Subject: Valved in-line coupling body for reagent lines

Hello,

Our customers build diagnostic and ink instruments and swap reagent lines by hand. Today they drip and draw in air. We need the female half of a small valved quick coupling that hangs free in the tube. We expect to sell 100,000 a year and want to buy it assembled and leak-tested for no more than EUR 3.

It must take our existing male insert. From the tip back, that has a 5.3 mm nose (4.8 mm at the tip, over 0.45 mm) with a 2.6 mm opening. A 45 degree cone starts at 5.26 mm and leads to a 7.3 mm shoulder. A 5.8 mm groove, 2.3 mm long, starts at 6.86 mm, and an 11.2 mm collar at 11.2 mm. Its valve face is 2.4 mm across, flush with the tip, and must be pushed in 3 to 4 mm; that takes 3.7 N at first and 7.4 N at 3.5 mm. The other end is a 1/4-28 UNF flat-bottom port, floor 6.4 to 8.5 mm down, for 1/16 to 1/8 in tube. Users tighten the nut to as much as 0.4 N·m.

Please keep it within 35 mm long, 15 mm wide and 18 mm high, and under 5 g, so it doesn't drag on soft tube. Lines run from full vacuum to 1 bar at 0 to 49 °C, and both halves must shut when parted. They carry water-based reagents and are flushed with 70% ethanol and dilute bleach. One disconnection may lose no more than 0.05 mL, and one connection may trap no more than 0.05 mL of air. The open passage should be no tighter than a 1 mm hole.

Connecting should take under 30 N. Letting go should take one thumb and under 15 N. A 10 N tug must not part it.

The maker is a general fluid-parts firm with machining, moulding, printing, joining and assembly in house, and outside suppliers for castings, pressed and sintered parts, wire goods, rubber and sheet metal.

Regards,
Purchasing, fluid fittings

# The design

**What the insert and the nut demand**

The insert fixes most of the front end. Its valve has to be pushed in at least 3 mm, so something in the body must stand still while the nose moves past it. I aim for 3.2 mm when latched, with a hard stop at 3.5 mm.

The nut gives the largest load. With a slippery thread (factor 0.14), 0.4 N·m becomes 400 / (0.14 × 6.35) = 450 N on the port floor. The latch sees the thrust of both valve springs, the tug and the line pressure. The thumb has to overcome the friction that this thrust causes.

**Shutting without a pocket**

The simple answer is a poppet behind the seals. With 3 mm of lift it leaves a pocket the size of the nose: 22 mm² × 3 mm = 66 mm³, or 0.066 mL. That alone is over the 0.05 mL limit.

I choose a flush face instead. A fixed stem with a 2.4 mm head stands in the middle, and a spring-loaded sleeve with a 5.3 mm nose closes the ring around it. Both faces lie 7.7 mm behind the mouth. The insert pushes the sleeve back and takes its place, while the stem holds the insert's own valve open. One void left is the V where the two chamfered rims meet: 0.11 mm² × 16 mm, about 2 mm³.

The stem seal could sit on the head or in the sleeve. On the head, a groove for 1 mm cord sealing in a 2.6 mm bore leaves a core of only 0.9 mm. In the sleeve, the seal travels back off the head onto a 1.3 mm neck, and only the bare head enters the insert. The ring gap there is π/4 × (2.1² − 1.3²) = 2.1 mm².

**Two seals in the mouth**

Two 5 × 1 O-rings sit in a 7.0 mm gland. The front one grips the insert's nose before the sleeve moves. The rear one seals on the sleeve when shut and on the insert when coupled. A 0.6 mm spacer parts them.

Gland depth is 0.85 mm, so the squeeze is 15%. The stem seal, 2.2 × 1, has the same squeeze. EPDM suits water, ethanol and dilute bleach.

**A spring to close the valve**

Shut, the seals touch over π × (5.3 + 2.4) = 24 mm. At an estimated 0.17 N/mm that is 4.1 N of drag. The valve spring has 0.65 mm wire, is 6.4 mm across and has 5.5 active coils, which gives 1.49 N/mm. Fitted at 9.3 mm from a free 15.2 mm, it pushes with 8.8 N; latched, 13.6 N. A free 14 mm would give only 8.1 N where the sleeve climbs into the rear seal, and drag and full vacuum together can hold back 8.3 N there.

At the stop the spring is 5.8 mm long and would go solid at 7.5 × 0.65 = 4.9 mm. It pushes with 14.0 N there, so its wire carries 8 × 14.0 × 5.75 / (π × 0.65³) = 750 MPa, under half of the roughly 1600 MPa at which such wire breaks.

It stands in the liquid, so it is 316 stainless.

**Holding on, and letting go with a thumb**

A ball lock would fit: 1.5 mm balls and a 1 mm sleeve round the shoulder come to 12.3 mm. It needs several balls, a drilled cage and a sliding ring, which works against the price.

One sliding plate with a thumb pad does the same job. The plate is 1.9 mm thick and crosses the mouth in a slot. Its lower edge stands 0.65 mm inside the shoulder's radius. A 32 degree ramp lets the insert cam it down, and a small spring (1.7 N) lifts it into the groove. The pull goes through the plate into the slot's front wall, so no arm has to bend to hold it.

Pressing the pad 1.1 mm puts the edge 0.3 mm outside the 7.6 mm mouth. Latched thrust is 13.6 + 7.0 = 20.6 N. With friction of 0.2 on both plate faces, release takes 2 × 0.2 × 20.6 + 2.5 = 10.7 N. A pin under the pad's rear slides in a boss, so that a thumb at the back doesn't tip the plate.

**Fitting the length**

Along the axis: 7.7 mm to the valve face, 4.0 for sleeve and bush flange, 9.3 for the spring, 0.7 for the stem's foot, 2.5 for the floor and 6.5 for the port. That makes 30.7 mm.

The floor shears over π × 6.35 × 2.5 = 50 mm², so 450 N gives 9 MPa. The barrel wall between thread and rib roots has 21 mm², so 21 MPa. The 1.2 mm floor hole is narrower than a 1/16 in tube, which can therefore seat round it.

**Closing the body**

The sleeve's flange must stop on a lip, so the valve goes in from the rear and the body needs a joint. A screwed joint would need another seal, and a user could open it while turning the nut. An ultrasonic shear weld needs neither seal nor screws. The spigot is 9.4 mm and the socket 9.1 mm over 1 mm of length. The melt runs into a trap that a pilot shuts off from the liquid. The price is that the coupling can't be repaired.

**Materials and processes at 100,000 a year**

Brass would weigh about seven times as much as plastic, some 20 g against the 5 g allowed. Machining every body would also strain the EUR 3. At this volume moulds pay, so all the plastic pieces are injection moulded.

- Housing and termination: PP with 30% glass, for stiffness at the thread and the latch slot. The housing parts at the axis, and two slides meet at the lip, so the bores step outward from it. The termination needs an unscrewing core. Its ribs run straight across so that the slides can draw.
- Sleeve, bush, spacer and retainer: medical PP, with no parting line across the sleeve's seal lands.
- Latch and stem: PEEK. The latch has 0.6 mm legs that must spring in at assembly, and the stem has a 1.3 mm neck. Only these two small pieces carry that resin's price.
- Springs: coiled, stress relieved and passivated. The valve spring's ends are ground.
- O-rings: bought.

**Putting it together**

1. Grease the seals. Put rear seal, spacer and front seal in from the mouth.
2. Drop the retainer into its slot from above; it closes the gland.
3. Put the stem seal into the sleeve and press the bush in behind it. Load this set from the rear, then the valve spring.
4. Press the stem's foot into the termination. Fit the termination over the housing and weld.
5. Stand the latch spring on its peg, partly over the retainer, and push the latch down until its barbs catch.
6. Cycle with a master insert and leak-test every body.

**Check against the brief**

- Size: met, 30.7 × 13.0 × 15.5 mm against 35 × 15 × 18 mm.
- Mass: met, about 3 g; the limit is 5 g.
- Insert fit: met; the 5.3 mm nose enters a 5.5 mm lip, the 7.3 mm shoulder a 7.6 mm mouth, and the 1.9 mm plate the 2.3 mm groove. Valve push: to be tested; about 3.1 mm latched once the springs have taken up the plate's play and draft, and 3.5 mm at the stop. The weld's depth also shifts the stem, and only 0.1 mm is to spare, so the tolerances from latch to stem must be added up first.
- Port: met, 1/4-28 with a flat floor 6.5 mm down (6.4 to 8.5 mm asked), if the mould holds that depth to −0.1 mm. Nut torque: to be tested. 21 MPa held for years in PP can creep, and the floor also bends round its hole, which the shear sum leaves out. Both have to be worked out at 49 °C; the size limits leave room for a thicker floor and barrel wall.
- Vacuum to 1 bar: to be tested. With cord 0.08 mm thin and gland and land at their limits, only 0.15 − 0.08 − 0.04 = 0.03 mm of squeeze is left. Stretch over the nose takes about 0.02 mm of it, and the sleeve's play of 0.1 mm a side can take the rest. So the cord needs a closer tolerance and the sleeve a closer guide before release, besides precise tooling and a leak test on every piece.
- Shutting when parted: to be tested, above all under full vacuum. At its tightest, where the sleeve climbs into the rear seal, I estimate 9.9 N of spring against 6.5 N of drag. Full vacuum can pull back with 17.5 mm² × 0.1 MPa = 1.8 N, which leaves 9.9 − 6.5 − 1.8 = 1.6 N to shut the sleeve. Each further newton of spring would also cost a newton in connecting and 2 × 0.2 = 0.4 N or more at the thumb, so those two limits cap it. If drag proves higher, the sleeve needs a longer lead.
- Temperature and liquids: the materials are chosen for them; soak to be tested.
- Spill and trapped air, 0.05 mL each: to be tested; the rim void is about 0.002 mL.
- Passage: met. The narrowest place is the 1.2 mm hole, against 1 mm.
- Connecting under 30 N: to be tested. At the end, 14.0 + 7.4 + 5.7 N of seal drag is about 27 N. A line at 1 bar adds 2.2 N, which makes 29.3 N and leaves little to spare. A valve spring 5% too strong uses that up, so its load tolerance must be settled.
- Release under 15 N: to be tested; 10.7 N mid-pad, an estimated 13 to 14 N at its rear under pressure.
- 10 N tug: to be tested. The latch then carries 20.6 + 10 + 2.2 = 33 N.
- EUR 3: not costed; pieces, assembly and leak test still have to be priced. Moulding, the weld, the one-piece latch and sparing use of PEEK serve it.

design.py (build123d, millimetres) builds the pieces and their assembly, and ends with product, the parts list, where each made piece names the folder of its shop programs. Its other words: bodies: what moves as one, the first standing still; joins: how the copies of a body hold; joints: a tree, each at 0 in the pose drawn; after: joints that move first; loose: taken away before the rest moves; stops: copies that meet at the end of a range; followers: pushed along until they touch; springs: their two ends; order: each copy with the way it comes from, and how far; show: about six seconds of the product at work; stands: false if it is held, hung or bolted down; prop: only held or worked on; yearly: how many are made in a year; spec: the ratings, loads, sizes and flows of such a product.

FILE: design.py
"""Valved in-line quick coupling body with a 1/4-28 flat-bottom port.

The moulded pieces are built about the flow axis Y, with the mouth at y = 0.
"""
from math import cos, radians, sin, sqrt, tan

from build123d import *


LENGTH, HEIGHT = 30.7, 15.5
DRAFT = 0.6
PLAY = 0.2
LEAD_IN = 0.3
PANEL_DEPTH, PANEL_CORNER_R = 0.2, 0.35
UPRIGHT = (Align.CENTER, Align.CENTER, Align.MIN)

# Housing
HALF_WIDTH, AXIS_HEIGHT = 6.1, 6.4
CHIN_R, CHIN_END, CHIN_STEP = 6.0, 5.2, 0.5
WAIST_Y, WAIST_R, FLARE_R, FLARE_ANGLE = 12.3, 4.4, 11.0, 35
SEAM_Y, SEAM_GAP = 16.9, 0.1
SWEEP_Y, SWEEP_R, TIP_R = 4.8, 18.0, 3.2
GUARD_TOP, GUARD_CROWN_R, GUARD_WALL, GUARD_LEAN = 7.85, 10.5, 0.8, 1.5
SCOOP_Z, SCOOP_R, CORNER_R = 6.65, 5.5, 0.4
FACE_BLEND, RIM_BLEND, CREST_BLEND, BULGE_BLEND, NECK_BLEND = 0.5, 0.2, 1.5, 1.5, 0.5
BULGE_R, BULGE_HEIGHT, BULGE_TOP, BULGE_FOOT = 1.9, 0.4, 5.2, -3.7
MOUTH_D, FACE_RING_D, FACE_RING_DEPTH = 7.6, 8.7, 0.05
SLOT_Y, SLOT_WIDTH = 3.15, 2.0
SLOT_HALF, SLOT_STEP = 4.9, 0.4  # the slot's narrow upper part and its shoulders
BELLY_PANEL_Y, BELLY_PANEL = 9.0, (6.6, 2.6)
RECESS_FLOOR, BARREL_R, POCKET_Z = 3.0, 4.65, 4.3

# Shear weld as moulded: the bite melts into a trap that the pilot shuts off from the liquid
SPIGOT_D, SPIGOT_END, PILOT_D, PILOT_END = 9.4, 18.4, 8.6, 20.6
WELD_LENGTH, WELD_BITE, FLASH_TRAP = 1.0, 0.3, 0.9

# Housing seals: two O-rings 5 x 1, squeezed 15 %; the front one bears only on the insert's nose
# Each gland and seal land comes from one round core or pocket and is held to +-0.04 on its diameter
HOUSING_SEAL_D, CORD, GLAND_DEPTH, GLAND_WIDTH = 5.0, 1.0, 0.85, 1.3
NOSE_D, NOSE_TIP_D, NOSE_LEAD = 5.3, 4.8, 0.45
RETAINER_Y, RETAINER_THICKNESS, RETAINER_R, RETAINER_MOUTH_D = 6.0, 1.0, 4.6, 6.8
SPACER_WIDTH, LIP_WIDTH = 0.6, 0.8
GLAND_D = NOSE_D + 2 * GLAND_DEPTH
GLAND_Y = RETAINER_Y + RETAINER_THICKNESS / 2
SPACER_Y = GLAND_Y + GLAND_WIDTH
LIP_Y = SPACER_Y + SPACER_WIDTH + GLAND_WIDTH
SHOULDER_Y = LIP_Y + LIP_WIDTH

# Flush-face valve; the insert latches OVERTRAVEL short of the sleeve's stop
# The stem seal, an O-ring 2.2 x 1 squeezed 15 %, travels with the sleeve, so only the bare head enters the insert's nose
STROKE, OVERTRAVEL, VALVE_FACE_Y = 3.5, 0.3, 7.7
CHAMBER_D, SLEEVE_WALL, SLEEVE_FLATS, BUSH_FLANGE_D, BUSH_SLOT, PRESS = 6.8, 0.6, 5.8, 6.2, 1.4, 0.05
STEM_SEAL_D, HEAD_D, HEAD_TIP_D, HEAD_LENGTH, HEAD_CONE = 2.2, 2.4, 2.0, 2.2, 1.1
NECK_D, NECK_END, SHANK_Y, STOP_D = 1.3, 13.1, 16.3, 4.0
FOOT_Y, FOOT_LENGTH, SPOKE_WIDTH, RIM_BORE = 21.0, 0.7, 0.7, 5.2
SLEEVE_BORE = HEAD_D + PLAY
STEM_GLAND_D = HEAD_D + 2 * GLAND_DEPTH
STEM_GLAND_Y = VALVE_FACE_Y + SLEEVE_WALL
SLEEVE_END = SHOULDER_Y + SLEEVE_WALL
SPRING_SEAT_Y = SLEEVE_END + SLEEVE_WALL
STOP_Y, FOOT_END = FOOT_Y - FOOT_LENGTH, FOOT_Y + FOOT_LENGTH
BUSH_Y, BUSH_END = STEM_GLAND_Y + GLAND_WIDTH, STOP_Y - STROKE
LATCHED_Y = VALVE_FACE_Y + STROKE - OVERTRAVEL
VALVE_SPRING = dict(wire=0.65, outer=6.4, active_coils=5.5, free_length=15.2, fitted_length=round(FOOT_Y - SPRING_SEAT_Y, 2))

# Termination
COLLAR_D, COLLAR_END_D, COLLAR_END = 11.2, 10.7, 22.4
FLANGE_D, FLANGE_WIDTH, EDGE_BLEND = 10.4, 1.1, 0.15
RIBS, RIB_WIDTH, RIB_CREST_D, RIB_ROOT_D, RIB_BLEND = 12, 1.5, 10.1, 8.2, 0.25
RUNOUT_D, RUNOUT_LENGTH = 8.0, 0.4
COLLAR_PANEL_Y, COLLAR_PANEL, COLLAR_TURN = 20.0, (7.0, 2.4), 64  # a second panel lies opposite the first
PORT_D, PORT_PITCH, PORT_DEPTH, PORT_CHAMFER = 6.35, 0.907, 6.5, 0.4  # 1/4-28 UNF flat-bottom port
FLOOR_HOLE_D, FUNNEL_D, FUNNEL_DEPTH = 1.2, 3.0, 0.7  # a 1/16 in tube seats round the hole
COLLAR_Y = SEAM_Y + SEAM_GAP
FLOOR_Y = LENGTH - PORT_DEPTH
PORT_THREAD = {"male": False, "d": PORT_D, "pitch": PORT_PITCH, "from": [0, LENGTH, 0], "to": [0, FLOOR_Y, 0]}

# Latch
LATCH_TRAVEL, LATCH_BITE, APERTURE_D, RAMP_ANGLE = 1.1, 0.8, 8.4, 32
PLATE_THICKNESS, PLATE_FOOT_Z = 1.9, -4.5
PAD_Z, PAD_RISE, PAD_WALL, PAD_BLEND, CREASE_BLEND = 7.85, 4.9, 0.7, 0.3, 0.9
PAD_CREASE, PAD_STEP, PAD_EDGE = (3.2, -0.25), (3.7, -0.75), (5.4, -1.65)
PAD_INSET = 1.15
NOTCH_WIDTH, NOTCH_HEIGHT, NOTCH_ANGLE, STOP_RIB = 8.4, 1.4, 40, 0.6
BARB, BARB_LAND, BARB_LENGTH, APERTURE_TOP, LEG_ROOT_R = 0.35, 0.2, 1.6, 5.0, 0.7
LATCH_SPRING_Y, PAD_SEAT_Z, PEG_D, PEG_LENGTH, BACK_RIB_END = 7.5, 7.5, 2.8, 0.6, 5.2
GUIDE_Y, GUIDE_PIN_D, GUIDE_BOSS_D, GUIDE_TOP = 12.5, 1.4, 3.2, 6.5
LATCH_SPRING = dict(wire=0.35, outer=3.8, active_coils=2.5, free_length=4.5, fitted_length=round(PAD_SEAT_Z - POCKET_Z, 2))
PAD_FOOT_Z = BARREL_R + LATCH_TRAVEL
PLATE_FRONT, PLATE_BACK = SLOT_Y - PLATE_THICKNESS / 2, SLOT_Y + PLATE_THICKNESS / 2

INSERT_LENGTH, INSERT_GAP = 23.4, 12.0
INSERT_SHOULDER_D, INSERT_LAND, INSERT_GROOVE_D, INSERT_GROOVE_WIDTH = 7.3, 0.6, 5.8, 2.3
POPPET_D, POPPET_LENGTH, INSERT_SPRING_SEAT = 3.5, 1.6, 12.6
INSERT_SPRING = dict(wire=0.45, outer=3.5, free_length=14.5, rate=1.05, fitted_length=INSERT_SPRING_SEAT - POPPET_LENGTH)
LOCK_Y = PLATE_BACK - PAD_FOOT_Z * tan(radians(DRAFT))
INSERT_GROOVE, INSERT_COLLAR = LATCHED_Y - LOCK_Y, LATCHED_Y + OVERTRAVEL
INSERT_FREED, INSERT_LATCHED, INSERT_HOME = (round(INSERT_GAP + y, 2) for y in (LATCHED_Y - PLAY, LATCHED_Y, INSERT_COLLAR))


def across(y):
    """The plane square to the flow axis at y: its x is X, its y is Z, and it faces the mouth."""
    return Plane.XZ.offset(-y)


def turned(*corners):
    """A solid of revolution about the flow axis, from (diameter, y) corners."""
    with BuildPart() as solid:
        with BuildSketch():
            Polygon(*[(d / 2, y) for d, y in corners], align=None)
        revolve(axis=Axis.Y)
    return solid.part


def drafted(length):
    """What the draft adds to a diameter over that length."""
    return 2 * length * tan(radians(DRAFT))


def boat(inset=0.0, front=0.0, corner=0.0):
    """Plan of the guard: straight flanks that sweep in to a round tip."""
    half = HALF_WIDTH - inset
    sweep_centre = Vector(HALF_WIDTH - SWEEP_R, SWEEP_Y)
    tip_centre = Vector(0, SWEEP_Y + sqrt((SWEEP_R - TIP_R) ** 2 - sweep_centre.X**2))
    meet = tip_centre + (tip_centre - sweep_centre).normalized() * (TIP_R - inset)
    with BuildSketch() as plan:
        with BuildLine():
            Polyline((-half, SWEEP_Y), (-half, front), (half, front), (half, SWEEP_Y))
            flank = TangentArc((half, SWEEP_Y), meet, tangent=(0, 1))
            TangentArc(meet, (-meet.X, meet.Y), tangent=flank % 1)
            mirror(flank, Plane.YZ)
        make_face()
        if corner:
            fillet(plan.vertices().group_by(Axis.Y)[0], corner)
    return plan.sketch


def sunk_panel(skin, y, size):
    """What a label panel takes out of the underside of a round body."""
    with BuildPart() as panel:
        with BuildSketch(Plane.XY.offset(-AXIS_HEIGHT / 3)):
            with Locations((0, y)):
                RectangleRounded(*size, PANEL_CORNER_R)
        extrude(amount=-AXIS_HEIGHT)
        with Locations((0, 0, PANEL_DEPTH)):
            add(skin, mode=Mode.SUBTRACT)
    return panel.part


def housing_bore():
    """Mouth, seal gland, the lip that stops the sleeve, and the valve chamber."""
    lip_d = NOSE_D + PLAY
    return turned((0, 0), (FACE_RING_D, 0), (FACE_RING_D, FACE_RING_DEPTH), (MOUTH_D, FACE_RING_DEPTH), (MOUTH_D - drafted(GLAND_Y), GLAND_Y),
                  (GLAND_D + LEAD_IN, GLAND_Y), (GLAND_D, GLAND_Y + LEAD_IN), (GLAND_D, LIP_Y), (lip_d, LIP_Y), (lip_d, SHOULDER_Y - LEAD_IN),
                  (lip_d + LEAD_IN, SHOULDER_Y), (CHAMBER_D, SHOULDER_Y), (CHAMBER_D + drafted(PILOT_END - SHOULDER_Y), PILOT_END), (0, PILOT_END))


def retainer_blank(play, top):
    """The seal retainer's round-bottomed wedge or, with play, its slot in the housing; both have the same floor."""
    radius, floor = RETAINER_R + play, -RETAINER_R - PLAY / 2
    with BuildPart() as blank:
        with BuildSketch(Plane.XY.offset(floor)):
            with Locations((0, RETAINER_Y)):
                Rectangle(2 * HALF_WIDTH, RETAINER_THICKNESS + play - drafted(radius))
        extrude(amount=top - floor, taper=-DRAFT)
        with BuildSketch(across(0)):
            with Locations((0, floor + HEIGHT / 2)):
                SlotOverall(HEIGHT, 2 * radius, rotation=90)
        extrude(amount=-LIP_Y, mode=Mode.INTERSECT)
    return blank.part


def make_housing():
    with BuildPart() as belly:
        with BuildSketch():
            add(boat())
            split(bisect_by=Plane.YZ)
        revolve(axis=Axis.Y, revolution_arc=180)

    with BuildPart() as chin:
        with BuildSketch():
            with BuildLine():
                edge = FilletPolyline((CHIN_R, 0), (CHIN_R, CHIN_END), (CHIN_R - CHIN_STEP, CHIN_END + 2 * CHIN_STEP), radius=2 * CHIN_STEP)
                Polyline(edge @ 1, (0, CHIN_END + 2 * CHIN_STEP), (0, 0), edge @ 0)
            make_face()
        revolve(axis=Axis.Y, revolution_arc=180)

    with BuildPart() as neck:
        with BuildSketch():
            with BuildLine():
                flare = JernArc((WAIST_R, WAIST_Y), (0, 1), FLARE_R, -FLARE_ANGLE)
                Polyline(flare @ 1, (0, (flare @ 1).Y), (0, GLAND_Y), (WAIST_R, GLAND_Y), flare @ 0)
            make_face()
        revolve(axis=Axis.Y)

    with BuildPart() as bulge:
        with BuildSketch(Plane.YZ):
            with BuildLine():
                Spline((0, BULGE_FOOT), (BULGE_R, 0), tangents=((1, 1), (0, 1)))
                side = PolarLine((BULGE_R, 0), BULGE_TOP - BULGE_R, 90 + GUARD_LEAN)
                TangentArc(side @ 1, (0, BULGE_TOP), tangent=side % 1)
                Line((0, BULGE_TOP), (0, BULGE_FOOT))
            make_face()
        revolve(axis=Axis.Z)

    with BuildPart() as recess:
        extrude(boat(GUARD_WALL + PLAY / 2, GUARD_WALL, CORNER_R), amount=GUARD_TOP + 1 - RECESS_FLOOR, taper=DRAFT)
        mirror(about=Plane.XY.offset((GUARD_TOP + 1) / 2), mode=Mode.REPLACE)
        # The barrel falls away behind the guide, so that the pad's tail never lands first
        add(turned((0, 0), (2 * BARREL_R, 0), (2 * BARREL_R, GUIDE_Y), (2 * POCKET_Z, GUIDE_Y + GUIDE_BOSS_D), (2 * POCKET_Z, SEAM_Y), (0, SEAM_Y)), mode=Mode.SUBTRACT)

    def inside(edge):
        return recess.part.distance_to(edge @ 0.5) < RIM_BLEND / 2

    with BuildPart() as housing:
        # Guard round the pad, with an arched top and a scoop over the mouth
        extrude(boat(front=-1), amount=GUARD_TOP + 1, taper=GUARD_LEAN)
        with BuildSketch(across(0)):
            with Locations((0, GUARD_TOP - GUARD_CROWN_R)):
                Circle(GUARD_CROWN_R)
        extrude(amount=-SEAM_Y, mode=Mode.INTERSECT)
        add(recess, mode=Mode.SUBTRACT)
        with BuildSketch(across(0)):
            with Locations((0, SCOOP_Z + SCOOP_R)):
                Circle(SCOOP_R)
        extrude(amount=-SLOT_Y, mode=Mode.SUBTRACT)
        fillet(housing.edges(Select.LAST).filter_by(Axis.Y).group_by(Axis.Z)[-1], CREST_BLEND)

        # Belly and chin, and the blends round face and rim
        add(belly)
        with Locations((0, 0, CHIN_R - AXIS_HEIGHT)):
            add(chin)
        rim = housing.faces().sort_by(Axis.Z)[-1].edges().filter_by(lambda e: e.length > SCOOP_R / 2)
        fillet(housing.faces().sort_by(Axis.Y)[0].edges() + rim.filter_by(inside, reverse=True), FACE_BLEND)
        fillet(housing.faces().sort_by(Axis.Z)[-1].edges().filter_by(lambda e: e.length > SCOOP_R / 2 and inside(e)), RIM_BLEND)

        # Bulges that thicken the flanks beside the slot, and the neck
        for side in (1, -1):
            with Locations(Location((side * (HALF_WIDTH + BULGE_HEIGHT - BULGE_R), SLOT_Y), side * 90)):
                add(bulge)
            fillet(housing.edges(Select.NEW).filter_by(inside, reverse=True), BULGE_BLEND)
        add(neck, rotation=(0, 90, 0))
        fillet(housing.edges(Select.NEW).filter_by(inside, reverse=True), NECK_BLEND)
        add(recess, mode=Mode.SUBTRACT)
        split(bisect_by=across(SEAM_Y))
        for d, end in ((SPIGOT_D, SPIGOT_END), (PILOT_D, PILOT_END)):
            with BuildSketch(across(SEAM_Y)):
                Circle(d / 2)
            extrude(amount=SEAM_Y - end)
        add(sunk_panel(belly.part, BELLY_PANEL_Y, BELLY_PANEL), mode=Mode.SUBTRACT)

        # Latch slot: wider below the axis, which leaves two shoulders for the barbs
        for half, depth in ((SLOT_HALF, GUARD_TOP), (SLOT_HALF + SLOT_STEP, -AXIS_HEIGHT - 1)):
            with BuildSketch():
                with Locations((0, SLOT_Y)):
                    Rectangle(2 * half, SLOT_WIDTH)
            extrude(amount=depth, taper=-DRAFT, mode=Mode.SUBTRACT)

        # Seat and peg for the latch spring, and the boss that guides the pad's rear
        with Locations((0, LATCH_SPRING_Y, POCKET_Z)):
            Cylinder((LATCH_SPRING["outer"] + PLAY) / 2, BARREL_R, align=UPRIGHT, mode=Mode.SUBTRACT)
            Cylinder(PEG_D / 2, PEG_LENGTH, align=UPRIGHT)
        with Locations((0, GUIDE_Y, RECESS_FLOOR)):
            Cylinder(GUIDE_BOSS_D / 2, GUIDE_TOP - RECESS_FLOOR, align=UPRIGHT)
        with Locations((0, GUIDE_Y, GUIDE_TOP)):
            CounterSinkHole((GUIDE_PIN_D + PLAY) / 2, (GUIDE_PIN_D + PLAY + LEAD_IN) / 2, GUIDE_TOP - POCKET_Z)
        add([retainer_blank(PLAY / 2, PAD_FOOT_Z), housing_bore()], mode=Mode.SUBTRACT)
    return housing.part


def termination_bore():
    """Weld socket and flash trap, bore for the pilot, seat of the stem's foot, funnel, floor hole and port."""
    guide_d, weld_d, pilot_d = SPIGOT_D + PLAY / 2, SPIGOT_D - WELD_BITE, PILOT_D + PLAY / 2
    weld_y, trap_end, socket_end = SPIGOT_END - WELD_LENGTH, SPIGOT_END + FLASH_TRAP, PILOT_END + PLAY
    return turned((0, COLLAR_Y), (guide_d, COLLAR_Y), (guide_d, weld_y - PLAY), (weld_d, weld_y), (weld_d, trap_end), (pilot_d, trap_end + PLAY),
                  (pilot_d, socket_end), (CHAMBER_D + 2 * LEAD_IN, socket_end), (CHAMBER_D, socket_end + LEAD_IN), (CHAMBER_D, FOOT_END),
                  (FUNNEL_D, FOOT_END), (FLOOR_HOLE_D, FOOT_END + FUNNEL_DEPTH), (FLOOR_HOLE_D, FLOOR_Y),
                  (PORT_D, FLOOR_Y), (PORT_D, LENGTH - PORT_CHAMFER), (PORT_D + 2 * PORT_CHAMFER, LENGTH), (0, LENGTH))


def make_termination():
    flange_y, rib_r = LENGTH - FLANGE_WIDTH, (RIB_CREST_D - RIB_WIDTH) / 2
    with BuildPart() as termination:
        add(turned((0, COLLAR_Y), (COLLAR_D, COLLAR_Y), (COLLAR_END_D, COLLAR_END), (RUNOUT_D, COLLAR_END + RUNOUT_LENGTH),
                   (RUNOUT_D, flange_y - RUNOUT_LENGTH), (FLANGE_D, flange_y), (FLANGE_D, LENGTH), (0, LENGTH)))
        fillet(termination.edges().filter_by(GeomType.CIRCLE).filter_by(lambda e: e.radius > RIB_CREST_D / 2), EDGE_BLEND)
        panel = sunk_panel(termination.part, COLLAR_PANEL_Y, COLLAR_PANEL)
        add([panel, mirror(panel, Plane.XY, mode=Mode.PRIVATE)], mode=Mode.SUBTRACT)

        # Grip ribs: each runs straight across to its mirror image, so that the slides draw off along Z
        with BuildSketch(across(COLLAR_END - EDGE_BLEND)):
            with Locations((rib_r, 0), (-rib_r, 0)):
                Circle(RIB_WIDTH / 2)
            for step in range(1, RIBS // 2):
                angle = radians(step * 360 / RIBS)
                with Locations((rib_r * cos(angle), 0)):
                    SlotCenterToCenter(2 * rib_r * sin(angle), RIB_WIDTH, rotation=90)
            Circle(RIB_ROOT_D / 2)
            offset(amount=RIB_BLEND)
            offset(amount=-RIB_BLEND)
        extrude(amount=COLLAR_END - flange_y - 2 * EDGE_BLEND)
        add(termination_bore(), mode=Mode.SUBTRACT)
    return termination.part


def pad_top(y):
    return PAD_Z + (y - GUARD_WALL) * tan(radians(PAD_RISE))


def pad_shape(inset, sunk):
    """A crowned band between two facets that rises rearward, inset from the guard's plan and sunk below the pad's top."""
    rising = Pos(0, GUARD_WALL, PAD_Z - sunk) * Rot(PAD_RISE, 0, 0) * Plane.XZ.location
    with BuildPart() as pad:
        extrude(Plane.XY.offset(PAD_FOOT_Z) * boat(inset, GUARD_WALL + PLAY, CORNER_R), amount=PAD_Z, taper=DRAFT)
        with BuildSketch(Plane(rising)) as roof:
            with BuildLine():
                facet = Polyline(PAD_CREASE, PAD_STEP, PAD_EDGE, (PAD_EDGE[0], -PAD_Z), (0, -PAD_Z))
                mirror(facet, Plane.YZ)
                ThreePointArc(PAD_CREASE, (0, 0), (-PAD_CREASE[0], PAD_CREASE[1]))
            make_face()
            fillet(roof.vertices().filter_by(lambda v: v.Y > PAD_EDGE[1] + PAD_BLEND), CREASE_BLEND)
        extrude(amount=SEAM_Y, both=True, mode=Mode.INTERSECT)
        walls = pad.faces().filter_by(lambda f: abs(f.normal_at().Z) < 0.1)
        fillet(walls.edges().filter_by(lambda e: e.bounding_box().min.Z > PAD_FOOT_Z + PAD_BLEND), PAD_BLEND)
    return pad.part


def pad_hollow():
    """The room under the pad behind the plate, less the second stop rib and the spring's seat and peg."""
    with BuildPart() as hollow:
        add(pad_shape(PAD_INSET + PAD_WALL, PAD_WALL))
        split(bisect_by=across(PLATE_BACK), keep=Keep.BOTTOM)
        with BuildSketch(Plane.XY.offset(PAD_FOOT_Z)):
            Rectangle(STOP_RIB, BACK_RIB_END, align=(Align.CENTER, Align.MIN))
        extrude(amount=PAD_Z, mode=Mode.SUBTRACT)
        for d, z in ((LATCH_SPRING["outer"], PAD_SEAT_Z), (PEG_D, PAD_SEAT_Z - PEG_LENGTH)):
            with BuildSketch(Plane.XY.offset(z)):
                with Locations((0, LATCH_SPRING_Y)):
                    Circle(d / 2)
            extrude(amount=PAD_Z, mode=Mode.SUBTRACT)
    return hollow.part


def pad_notch():
    """The opening under the pad's front edge, on both sides of the stop rib."""
    with BuildPart() as notch:
        with BuildSketch(across(0)):
            with Locations((0, PAD_FOOT_Z + NOTCH_HEIGHT / 2)):
                Trapezoid(NOTCH_WIDTH, NOTCH_HEIGHT, NOTCH_ANGLE)
                Rectangle(STOP_RIB, NOTCH_HEIGHT, mode=Mode.SUBTRACT)
        extrude(amount=-PLATE_FRONT)
    return notch.part


def plate_back():
    """The plate's locking face, drafted toward its foot."""
    return Plane(Pos(0, PLATE_BACK, PAD_FOOT_Z) * Rot(-DRAFT, 0, 0) * Plane.XZ.location)


def make_latch():
    half, edge_z = SLOT_HALF - PLAY / 2, LATCH_BITE - MOUTH_D / 2
    with BuildPart() as plate:
        # A stirrup whose lower edge stands into the bore; its long thin legs spring in to let the two barbs down the slot
        with BuildSketch(across(PLATE_FRONT)):
            with Locations((0, PLATE_FOOT_Z + HEIGHT / 2)):
                SlotOverall(HEIGHT, 2 * half, rotation=90)
            split(bisect_by=Plane.XZ.offset(-PAD_FOOT_Z))
            Polygon((APERTURE_D / 2, -BARB_LENGTH), (half + BARB, -BARB_LAND), (half + BARB, 0), (APERTURE_D / 2, 0), align=None)
            mirror(about=Plane.YZ)
            with BuildSketch(mode=Mode.SUBTRACT):
                with Locations((0, edge_z + HEIGHT / 2)):
                    SlotOverall(HEIGHT, APERTURE_D, rotation=90)
                split(bisect_by=Plane.XZ.offset(-APERTURE_TOP))
                with Locations((0, APERTURE_TOP)), GridLocations(APERTURE_D - 2 * LEG_ROOT_R, 0, 2, 1):
                    Circle(LEG_ROOT_R)
        extrude(amount=-SLOT_WIDTH)
        split(bisect_by=plate_back())

        # Ramp on which the insert cams the plate down; it follows the aperture, so the insert meets it at the bottom
        with BuildSketch(across(PLATE_FRONT)):
            with Locations((0, (APERTURE_D - PLAY - MOUTH_D) / 2)):
                Circle((APERTURE_D - PLAY) / 2)
            split(bisect_by=Plane.XZ)
        extrude(amount=SLOT_WIDTH, dir=(0, cos(radians(RAMP_ANGLE)), sin(radians(RAMP_ANGLE))), mode=Mode.SUBTRACT)

    with BuildPart() as latch:
        add(pad_shape(PAD_INSET, 0))
        add([pad_hollow(), pad_notch()], mode=Mode.SUBTRACT)
        add(plate)
        pin_end = POCKET_Z + LATCH_TRAVEL + PLAY
        with Locations((0, GUIDE_Y, pin_end)):
            Cylinder(GUIDE_PIN_D / 2, pad_top(GUIDE_Y) - PAD_WALL / 2 - pin_end, align=UPRIGHT)
    return latch.part


def make_stem():
    head_end = VALVE_FACE_Y + HEAD_LENGTH
    with BuildPart() as stem:
        # Head with a cone at each end for the seal to climb, neck, shank that guides the bush, and the stop
        add(turned((0, VALVE_FACE_Y), (HEAD_TIP_D, VALVE_FACE_Y), (HEAD_D, VALVE_FACE_Y + NOSE_LEAD), (HEAD_D, head_end), (NECK_D, head_end + HEAD_CONE),
                   (NECK_D, NECK_END), (HEAD_D, SHANK_Y), (HEAD_D, STOP_Y), (STOP_D, STOP_Y), (STOP_D, FOOT_Y), (0, FOOT_Y)))

        # Foot: a rim for the spring on four spokes; the liquid passes between them
        with BuildSketch(across(FOOT_END)):
            Circle((CHAMBER_D + PRESS) / 2)
            Circle(RIM_BORE / 2, mode=Mode.SUBTRACT)
            Rectangle(RIM_BORE, SPOKE_WIDTH)
            Rectangle(SPOKE_WIDTH, RIM_BORE)
        extrude(amount=FOOT_LENGTH)
    return stem.part


def make_sleeve():
    flange_d = CHAMBER_D - PLAY
    with BuildPart() as sleeve:
        add(turned((SLEEVE_BORE, VALVE_FACE_Y), (NOSE_TIP_D, VALVE_FACE_Y), (NOSE_D, VALVE_FACE_Y + NOSE_LEAD), (NOSE_D, SHOULDER_Y), (flange_d, SHOULDER_Y),
                   (flange_d, SLEEVE_END), (STEM_GLAND_D + LEAD_IN, SLEEVE_END), (STEM_GLAND_D, SLEEVE_END - LEAD_IN), (STEM_GLAND_D, STEM_GLAND_Y),
                   (SLEEVE_BORE, STEM_GLAND_Y)))

        # Four flats let the room in front of the flange flush and drain
        with BuildSketch(across(SLEEVE_END)):
            Rectangle(SLEEVE_FLATS, SLEEVE_FLATS)
        extrude(amount=SLEEVE_END, mode=Mode.INTERSECT)
    return sleeve.part


def make_bush():
    outer, tail = STEM_GLAND_D + PRESS, BUSH_END - SPRING_SEAT_Y
    with BuildPart() as bush:
        # Its spigot closes the stem seal's gland, and the valve spring bears on its flange
        add(turned((SLEEVE_BORE, BUSH_Y), (outer, BUSH_Y), (outer, SLEEVE_END), (BUSH_FLANGE_D, SLEEVE_END), (BUSH_FLANGE_D, SPRING_SEAT_Y),
                   (outer, SPRING_SEAT_Y), (outer - drafted(tail), BUSH_END), (SLEEVE_BORE + drafted(BUSH_END - BUSH_Y), BUSH_END)))

        # The tail rides on the stem's shank, and the liquid leaves by its slot
        with BuildSketch(across(SPRING_SEAT_Y)):
            Rectangle(BUSH_SLOT, BUSH_FLANGE_D)
        extrude(amount=-tail, taper=-DRAFT, mode=Mode.SUBTRACT)
    return bush.part


def make_retainer():
    # It drops into its slot in front of the seals, and the latch spring stands on its top edge
    bore = NOSE_D + LEAD_IN
    with BuildPart() as retainer:
        add(retainer_blank(0, POCKET_Z))
        add(turned((0, SLOT_Y), (RETAINER_MOUTH_D, SLOT_Y), (RETAINER_MOUTH_D, GLAND_Y - RETAINER_THICKNESS - PLAY / 2), (bore, RETAINER_Y), (bore, LIP_Y), (0, LIP_Y)),
            mode=Mode.SUBTRACT)
    return retainer.part


def make_spacer():
    outer, bore = GLAND_D - PLAY, NOSE_D + PLAY
    return turned((bore, SPACER_Y), (outer, SPACER_Y), (outer, SPACER_Y + SPACER_WIDTH), (bore, SPACER_Y + SPACER_WIDTH))


def make_insert():
    # From its tip back: nose, shoulder that cams the latch, groove and collar; its grip is left plain
    land, heel = INSERT_GROOVE - INSERT_LAND, INSERT_GROOVE + INSERT_GROOVE_WIDTH
    nose, floor = land - (INSERT_SHOULDER_D - NOSE_D) / 2, INSERT_LENGTH - PORT_DEPTH
    with BuildPart() as insert:
        add(turned((0, 0), (NOSE_TIP_D, 0), (NOSE_D, -NOSE_LEAD), (NOSE_D, -nose), (INSERT_SHOULDER_D, -land), (INSERT_SHOULDER_D, -INSERT_GROOVE),
                   (INSERT_GROOVE_D, -INSERT_GROOVE), (INSERT_GROOVE_D, -heel), (INSERT_SHOULDER_D, -heel), (INSERT_SHOULDER_D, -INSERT_COLLAR),
                   (COLLAR_D, -INSERT_COLLAR), (COLLAR_D, -INSERT_LENGTH), (0, -INSERT_LENGTH)))

        # Lip on which the poppet seats, spring chamber, floor hole and port
        add(turned((0, 0), (SLEEVE_BORE, 0), (SLEEVE_BORE, -SLEEVE_WALL), (STEM_GLAND_D, -SLEEVE_WALL), (STEM_GLAND_D, -INSERT_SPRING_SEAT),
                   (FLOOR_HOLE_D, -INSERT_SPRING_SEAT), (FLOOR_HOLE_D, -floor), (PORT_D, -floor), (PORT_D, -INSERT_LENGTH), (0, -INSERT_LENGTH)), mode=Mode.SUBTRACT)
    return insert.part


def make_insert_poppet():
    # Flush with the insert's tip until the stem holds it back; its seal is left out
    return turned((0, 0), (HEAD_D, 0), (HEAD_D, -SLEEVE_WALL), (POPPET_D, -SLEEVE_WALL), (POPPET_D, -POPPET_LENGTH), (0, -POPPET_LENGTH))


def coil(wire, outer, fitted_length, **_):
    with BuildPart() as spring:
        with BuildSketch():
            Circle(outer / 2)
            Circle(outer / 2 - wire, mode=Mode.SUBTRACT)
        extrude(amount=fitted_length)
    return spring.part


def make_valve_spring():
    return coil(**VALVE_SPRING)


def make_latch_spring():
    return coil(**LATCH_SPRING)


def make_insert_spring():
    return coil(**INSERT_SPRING)


def make_o_ring(bore, cord):
    # Unsqueezed, and without its film of PFPE grease
    with BuildPart() as ring:
        Torus((bore + cord) / 2, cord / 2)
    return ring.part


def on_axis(y, up=0.0):
    return [0, y, AXIS_HEIGHT + up]


def by_depth(*points):
    """Forces along the insert's travel, from (depth of its tip in the mouth, force) points."""
    return [[round(INSERT_GAP + y, 2), force] for y, force in points]


if __name__ == "__main__":
    axis, rearward = Location(on_axis(0)), Rotation(-90, 0, 0)
    housing_seal = make_o_ring(HOUSING_SEAL_D, CORD)
    assembly = Compound(children=[
        axis * make_housing(),  # Housing-1
        axis * Rotation(0, COLLAR_TURN, 0) * make_termination(),  # Termination-1
        axis * make_latch(),  # Latch-1
        Location(on_axis(LATCH_SPRING_Y, POCKET_Z)) * make_latch_spring(),  # Latch spring-1
        *[Location(on_axis(y - GLAND_WIDTH / 2)) * rearward * housing_seal for y in (SPACER_Y, LIP_Y)],  # Housing seal
        axis * make_spacer(),  # Seal spacer-1
        axis * make_retainer(),  # Seal retainer-1
        axis * make_sleeve(),  # Valve sleeve-1
        axis * make_bush(),  # Sleeve bush-1
        Location(on_axis(SPRING_SEAT_Y)) * rearward * make_valve_spring(),  # Valve spring-1
        axis * make_stem(),  # Stem-1
        Location(on_axis(STEM_GLAND_Y + GLAND_WIDTH / 2)) * rearward * make_o_ring(STEM_SEAL_D, CORD),  # Stem seal-1
        Location(on_axis(-INSERT_GAP)) * make_insert(),  # Coupling insert-1
        Location(on_axis(-INSERT_GAP)) * make_insert_poppet(),  # Insert poppet-1
        Location(on_axis(-INSERT_GAP - POPPET_LENGTH)) * Rotation(90, 0, 0) * make_insert_spring(),  # Insert spring-1
    ])

GREY, FRONT, REAR, ABOVE = "#c6c6cc plastic", [0, -1, 0], [0, 1, 0], [0, 0, 1]
INSERT = "valved coupling insert with spring, wire {wire}, free length {free_length}, {rate} N/mm".format(**INSERT_SPRING)
INSERT_GRIP = {"grip": "Coupling insert-1", "hold": "Housing-1", "at": on_axis(-INSERT_GAP - (INSERT_COLLAR + INSERT_LENGTH) / 2)}
NOSE_SEALS = [["Coupling insert-1", "Housing seal-1"], ["Coupling insert-1", "Housing seal-2"]]
VALVES = ["Valve spring-1", "Insert spring-1", ["Valve sleeve-1", "Housing seal-2"], ["Stem seal-1", "Stem-1"]]
product = {
    "name": "Valved in-line quick coupling body, 1/4-28 flat-bottom port",
    "yearly": 100000,
    "pieces": {
        "Housing": {"folder": "housing", "material": "PP-GF30", "finish": GREY},
        "Termination": {"folder": "termination", "material": "PP-GF30", "finish": GREY, "threads": [PORT_THREAD]},
        "Latch": {"folder": "latch", "material": "PEEK", "finish": "#66686e plastic"},
        "Latch spring": {"folder": "latch_spring", "material": "stainless steel 316", "finish": "stainless steel"},
        "Seal spacer": {"folder": "seal_spacer", "material": "PP medical", "finish": "white plastic"},
        "Seal retainer": {"folder": "seal_retainer", "material": "PP medical", "finish": GREY},
        "Valve sleeve": {"folder": "valve_sleeve", "material": "PP medical", "finish": GREY},
        "Sleeve bush": {"folder": "sleeve_bush", "material": "PP medical", "finish": "white plastic"},
        "Valve spring": {"folder": "valve_spring", "material": "stainless steel 316", "finish": "stainless steel"},
        "Stem": {"folder": "stem", "material": "PEEK", "finish": "#b9a98c plastic"},
        "Housing seal": {"bought": "ORING 5x1", "material": "rubber EPDM", "finish": "black rubber"},
        "Stem seal": {"bought": "ORING 2.2x1", "material": "rubber EPDM", "finish": "black rubber"},
        "Coupling insert": {"bought": INSERT, "prop": True, "material": "PP-GF30", "finish": GREY},
        "Insert poppet": {"bought": INSERT, "prop": True, "material": "PP medical", "finish": GREY},
        "Insert spring": {"bought": INSERT, "prop": True, "material": "stainless steel 316", "finish": "stainless steel"},
    },
    "bodies": {"body": ["Housing-1"], "latch": ["Latch-1", "Latch spring-1"], "sleeve": ["Valve sleeve-1", "Sleeve bush-1", "Stem seal-1"],
               "insert": ["Coupling insert-1", "Insert spring-1"], "poppet": ["Insert poppet-1"]},
    "joins": [
        ["Termination-1", "Housing-1", "weld"],  # ultrasonic; the two are drawn as moulded and overlap by the bite that melts
        ["Latch-1", "Housing-1", "snap"],  # the barbs only keep the latch captive, and it still slides
        ["Sleeve bush-1", "Valve sleeve-1", "press"],  # for handling; in use the valve spring keeps it on its shoulder
        ["Stem-1", "Termination-1", "press"],  # likewise
    ],
    "joints": [
        {"name": "latch", "type": "slide", "on": "body", "moves": "latch", "at": on_axis(SLOT_Y), "axis": [0, 0, -1], "range": [0, LATCH_TRAVEL],
         "after": {"insert.slide": INSERT_LATCHED}},  # the thumb works it against the latched insert
        {"name": "valve", "type": "slide", "on": "body", "moves": "sleeve", "at": on_axis(SHOULDER_Y), "axis": REAR, "range": [0, STROKE]},
        # The insert is pushed in and pulled right out, and swivels once it is latched
        {"name": "insert", "type": "turn-slide", "on": "body", "moves": "insert", "at": on_axis(0), "axis": REAR, "range": [0, INSERT_HOME], "loose": True,
         "after": {"insert.slide": INSERT_LATCHED}},
        {"name": "poppet", "type": "slide", "on": "insert", "moves": "poppet", "at": on_axis(-INSERT_GAP), "axis": FRONT, "range": [0, STROKE]},
    ],
    "followers": [
        {"joint": "latch", "between": ["Latch-1", "Coupling insert-1"], "toward": -1},
        {"joint": "valve", "between": ["Valve sleeve-1", "Coupling insert-1"], "toward": -1},
        {"joint": "poppet", "between": ["Insert poppet-1", "Stem-1"], "toward": -1},
    ],
    "stops": [
        {"joint": "latch", "at": 0, "between": ["Latch-1", "Housing-1"]},
        {"joint": "latch", "at": LATCH_TRAVEL, "between": ["Latch-1", "Housing-1"]},
        {"joint": "valve", "at": 0, "between": ["Valve sleeve-1", "Housing-1"]},
        {"joint": "valve", "at": STROKE, "between": ["Sleeve bush-1", "Stem-1"]},
        {"joint": "insert.slide", "at": INSERT_HOME, "between": ["Coupling insert-1", "Housing-1"]},
    ],
    "springs": [
        {"copy": "Latch spring-1", "from": ["body", on_axis(LATCH_SPRING_Y, POCKET_Z)], "to": ["latch", on_axis(LATCH_SPRING_Y, PAD_SEAT_Z)]},
        {"copy": "Valve spring-1", "from": ["sleeve", on_axis(SPRING_SEAT_Y)], "to": ["body", on_axis(FOOT_Y)]},
        {"copy": "Insert spring-1", "from": ["poppet", on_axis(-INSERT_GAP - POPPET_LENGTH)], "to": ["insert", on_axis(-INSERT_GAP - INSERT_SPRING_SEAT)]},
    ],
    "order": [
        {"put": ["Housing-1"]},
        *[{"put": [copy], "from": FRONT, "travel": 12} for copy in ("Housing seal-2", "Seal spacer-1", "Housing seal-1")],
        {"put": ["Seal retainer-1"], "from": ABOVE, "travel": 14},
        {"group": "sleeve", "steps": [{"put": ["Valve sleeve-1"]}, *[{"put": [copy], "from": REAR, "travel": 4} for copy in ("Stem seal-1", "Sleeve bush-1")]]},
        {"put": ["@sleeve"], "from": REAR, "travel": 15},
        {"put": ["Valve spring-1"], "from": REAR, "travel": 15},
        {"group": "rear", "steps": [{"put": ["Termination-1"]}, {"put": ["Stem-1"], "from": FRONT, "travel": 6}]},
        {"put": ["@rear"], "from": REAR, "travel": 15},
        {"put": ["Latch spring-1"], "from": ABOVE, "travel": 8},
        {"put": ["Latch-1"], "from": ABOVE, "travel": 15},
        {"put": ["Coupling insert-1", "Insert poppet-1", "Insert spring-1"], "from": FRONT, "travel": 12},
    ],
    "show": [
        {"move": {"insert.slide": INSERT_HOME}, "seconds": 2},
        {"move": {"insert.slide": INSERT_LATCHED, "insert.turn": 90}, "seconds": 1},
        {"move": {"latch": LATCH_TRAVEL}, "seconds": 1},
        {"move": {"insert.slide": 0, "latch": LATCH_TRAVEL}, "seconds": 1.5},
        {"move": {"latch": 0}, "seconds": 0.5},
    ],
    "stands": False,
    "spec": {
        "size": [2 * (HALF_WIDTH + BULGE_HEIGHT), LENGTH, HEIGHT],
        "grams": 3,
        "mates": [["Termination-1", "1/4-28 port"]],
        "wetted": ["Housing-1", "Termination-1", "Seal spacer-1", "Valve sleeve-1", "Sleeve bush-1", "Valve spring-1", "Stem-1", "Housing seal-1", "Housing seal-2", "Stem seal-1"],
        "meets": ["water", "ethanol", "bleach"],
        "range_c": [0, 49],
        "bar": 1,
        "flows": [{"of": "water", "bar": 1, "in": on_axis(y), "out": on_axis(RETAINER_Y), "open": {"valve": STROKE}, "shut": {"valve": 0}, "bore": bore}
                  for y, bore in ((FOOT_END + FUNNEL_DEPTH / 2, 1.5), (FLOOR_Y + 1, FLOOR_HOLE_D))],
        "loads": [{"in": "Housing-1", "bar": 1}, {"joint": "latch", "newtons": 14}, {"joint": "valve", "newtons": 27}],
        "acts": [
            {"act": "fitting nut", "mate": "1/4-28 fitting", "hold": "Termination-1", "at": on_axis(LENGTH), "by": ["thread friction", "ferrule on the port floor"],
             "curve": [[0, 5], [1620, 10], [1710, 90], [1800, 300]], "source": "worked"},
            # The insert enters the entry seal, drives the sleeve and its own valve back, and meanwhile cams the latch down
            {"act": "connect insert", "joint": "insert.slide", "from": 0, "to": INSERT_HOME, **INSERT_GRIP,
             "by": ["Latch spring-1", ["Coupling insert-1", "Latch-1"], *VALVES, *NOSE_SEALS],
             "curve": [[0, 0], *by_depth((7.2, 0), (7.5, 4), (VALVE_FACE_Y, 2.8), (7.8, 19.8), (8.7, 21.8), (8.8, 23.8), (9.7, 26.3), (9.8, 23.8)), [INSERT_HOME, 27]],
             "source": "worked"},
            {"act": "tug to check", "joint": "insert.slide", "from": INSERT_HOME, "to": INSERT_LATCHED, **INSERT_GRIP,
             "by": [["Coupling insert-1", "Latch-1"], *VALVES, *NOSE_SEALS],
             "curve": by_depth((INSERT_COLLAR, -15.8), (LATCHED_Y + 0.05, -14.8), (LATCHED_Y, 5)), "source": "worked"},
            {"act": "swivel insert", "joint": "insert.turn", "from": 0, "to": 360, **INSERT_GRIP, "by": [["Coupling insert-1", "Latch-1"], *NOSE_SEALS],
             "curve": [[0, 48], [10, 35], [360, 35]], "source": "worked"},
            {"act": "press thumb latch", "joint": "latch", "from": 0, "to": LATCH_TRAVEL, "grip": "Latch-1", "hold": "Housing-1",
             "at": on_axis(LATCH_SPRING_Y, pad_top(LATCH_SPRING_Y)),
             "by": ["Latch spring-1", "Valve spring-1", ["Latch-1", "Coupling insert-1"], ["Latch-1", "Housing-1"]],
             "curve": [[0, 9.9], [0.65, 10.7], [0.7, 2.6], [LATCH_TRAVEL, 3.1]], "source": "worked"},
            # Once its shoulder has slipped over the pressed latch, the valve springs push the insert out as far as the entry seal
            {"act": "withdraw insert", "joint": "insert.slide", "from": INSERT_FREED, "to": 0, **INSERT_GRIP, "by": [*VALVES, *NOSE_SEALS],
             "curve": [[INSERT_FREED, -14.8], *by_depth((VALVE_FACE_Y, -5.8), (7.6, 1.4), (7.2, 0)), [0, 0]], "source": "worked"},
            {"act": "unscrew fitting nut", "mate": "1/4-28 fitting", "hold": "Termination-1", "at": on_axis(LENGTH), "by": ["thread friction", "ferrule on the port floor"],
             "curve": [[0, 150], [90, 45], [180, 10], [1800, 5]], "source": "worked"},
        ],
    },
}
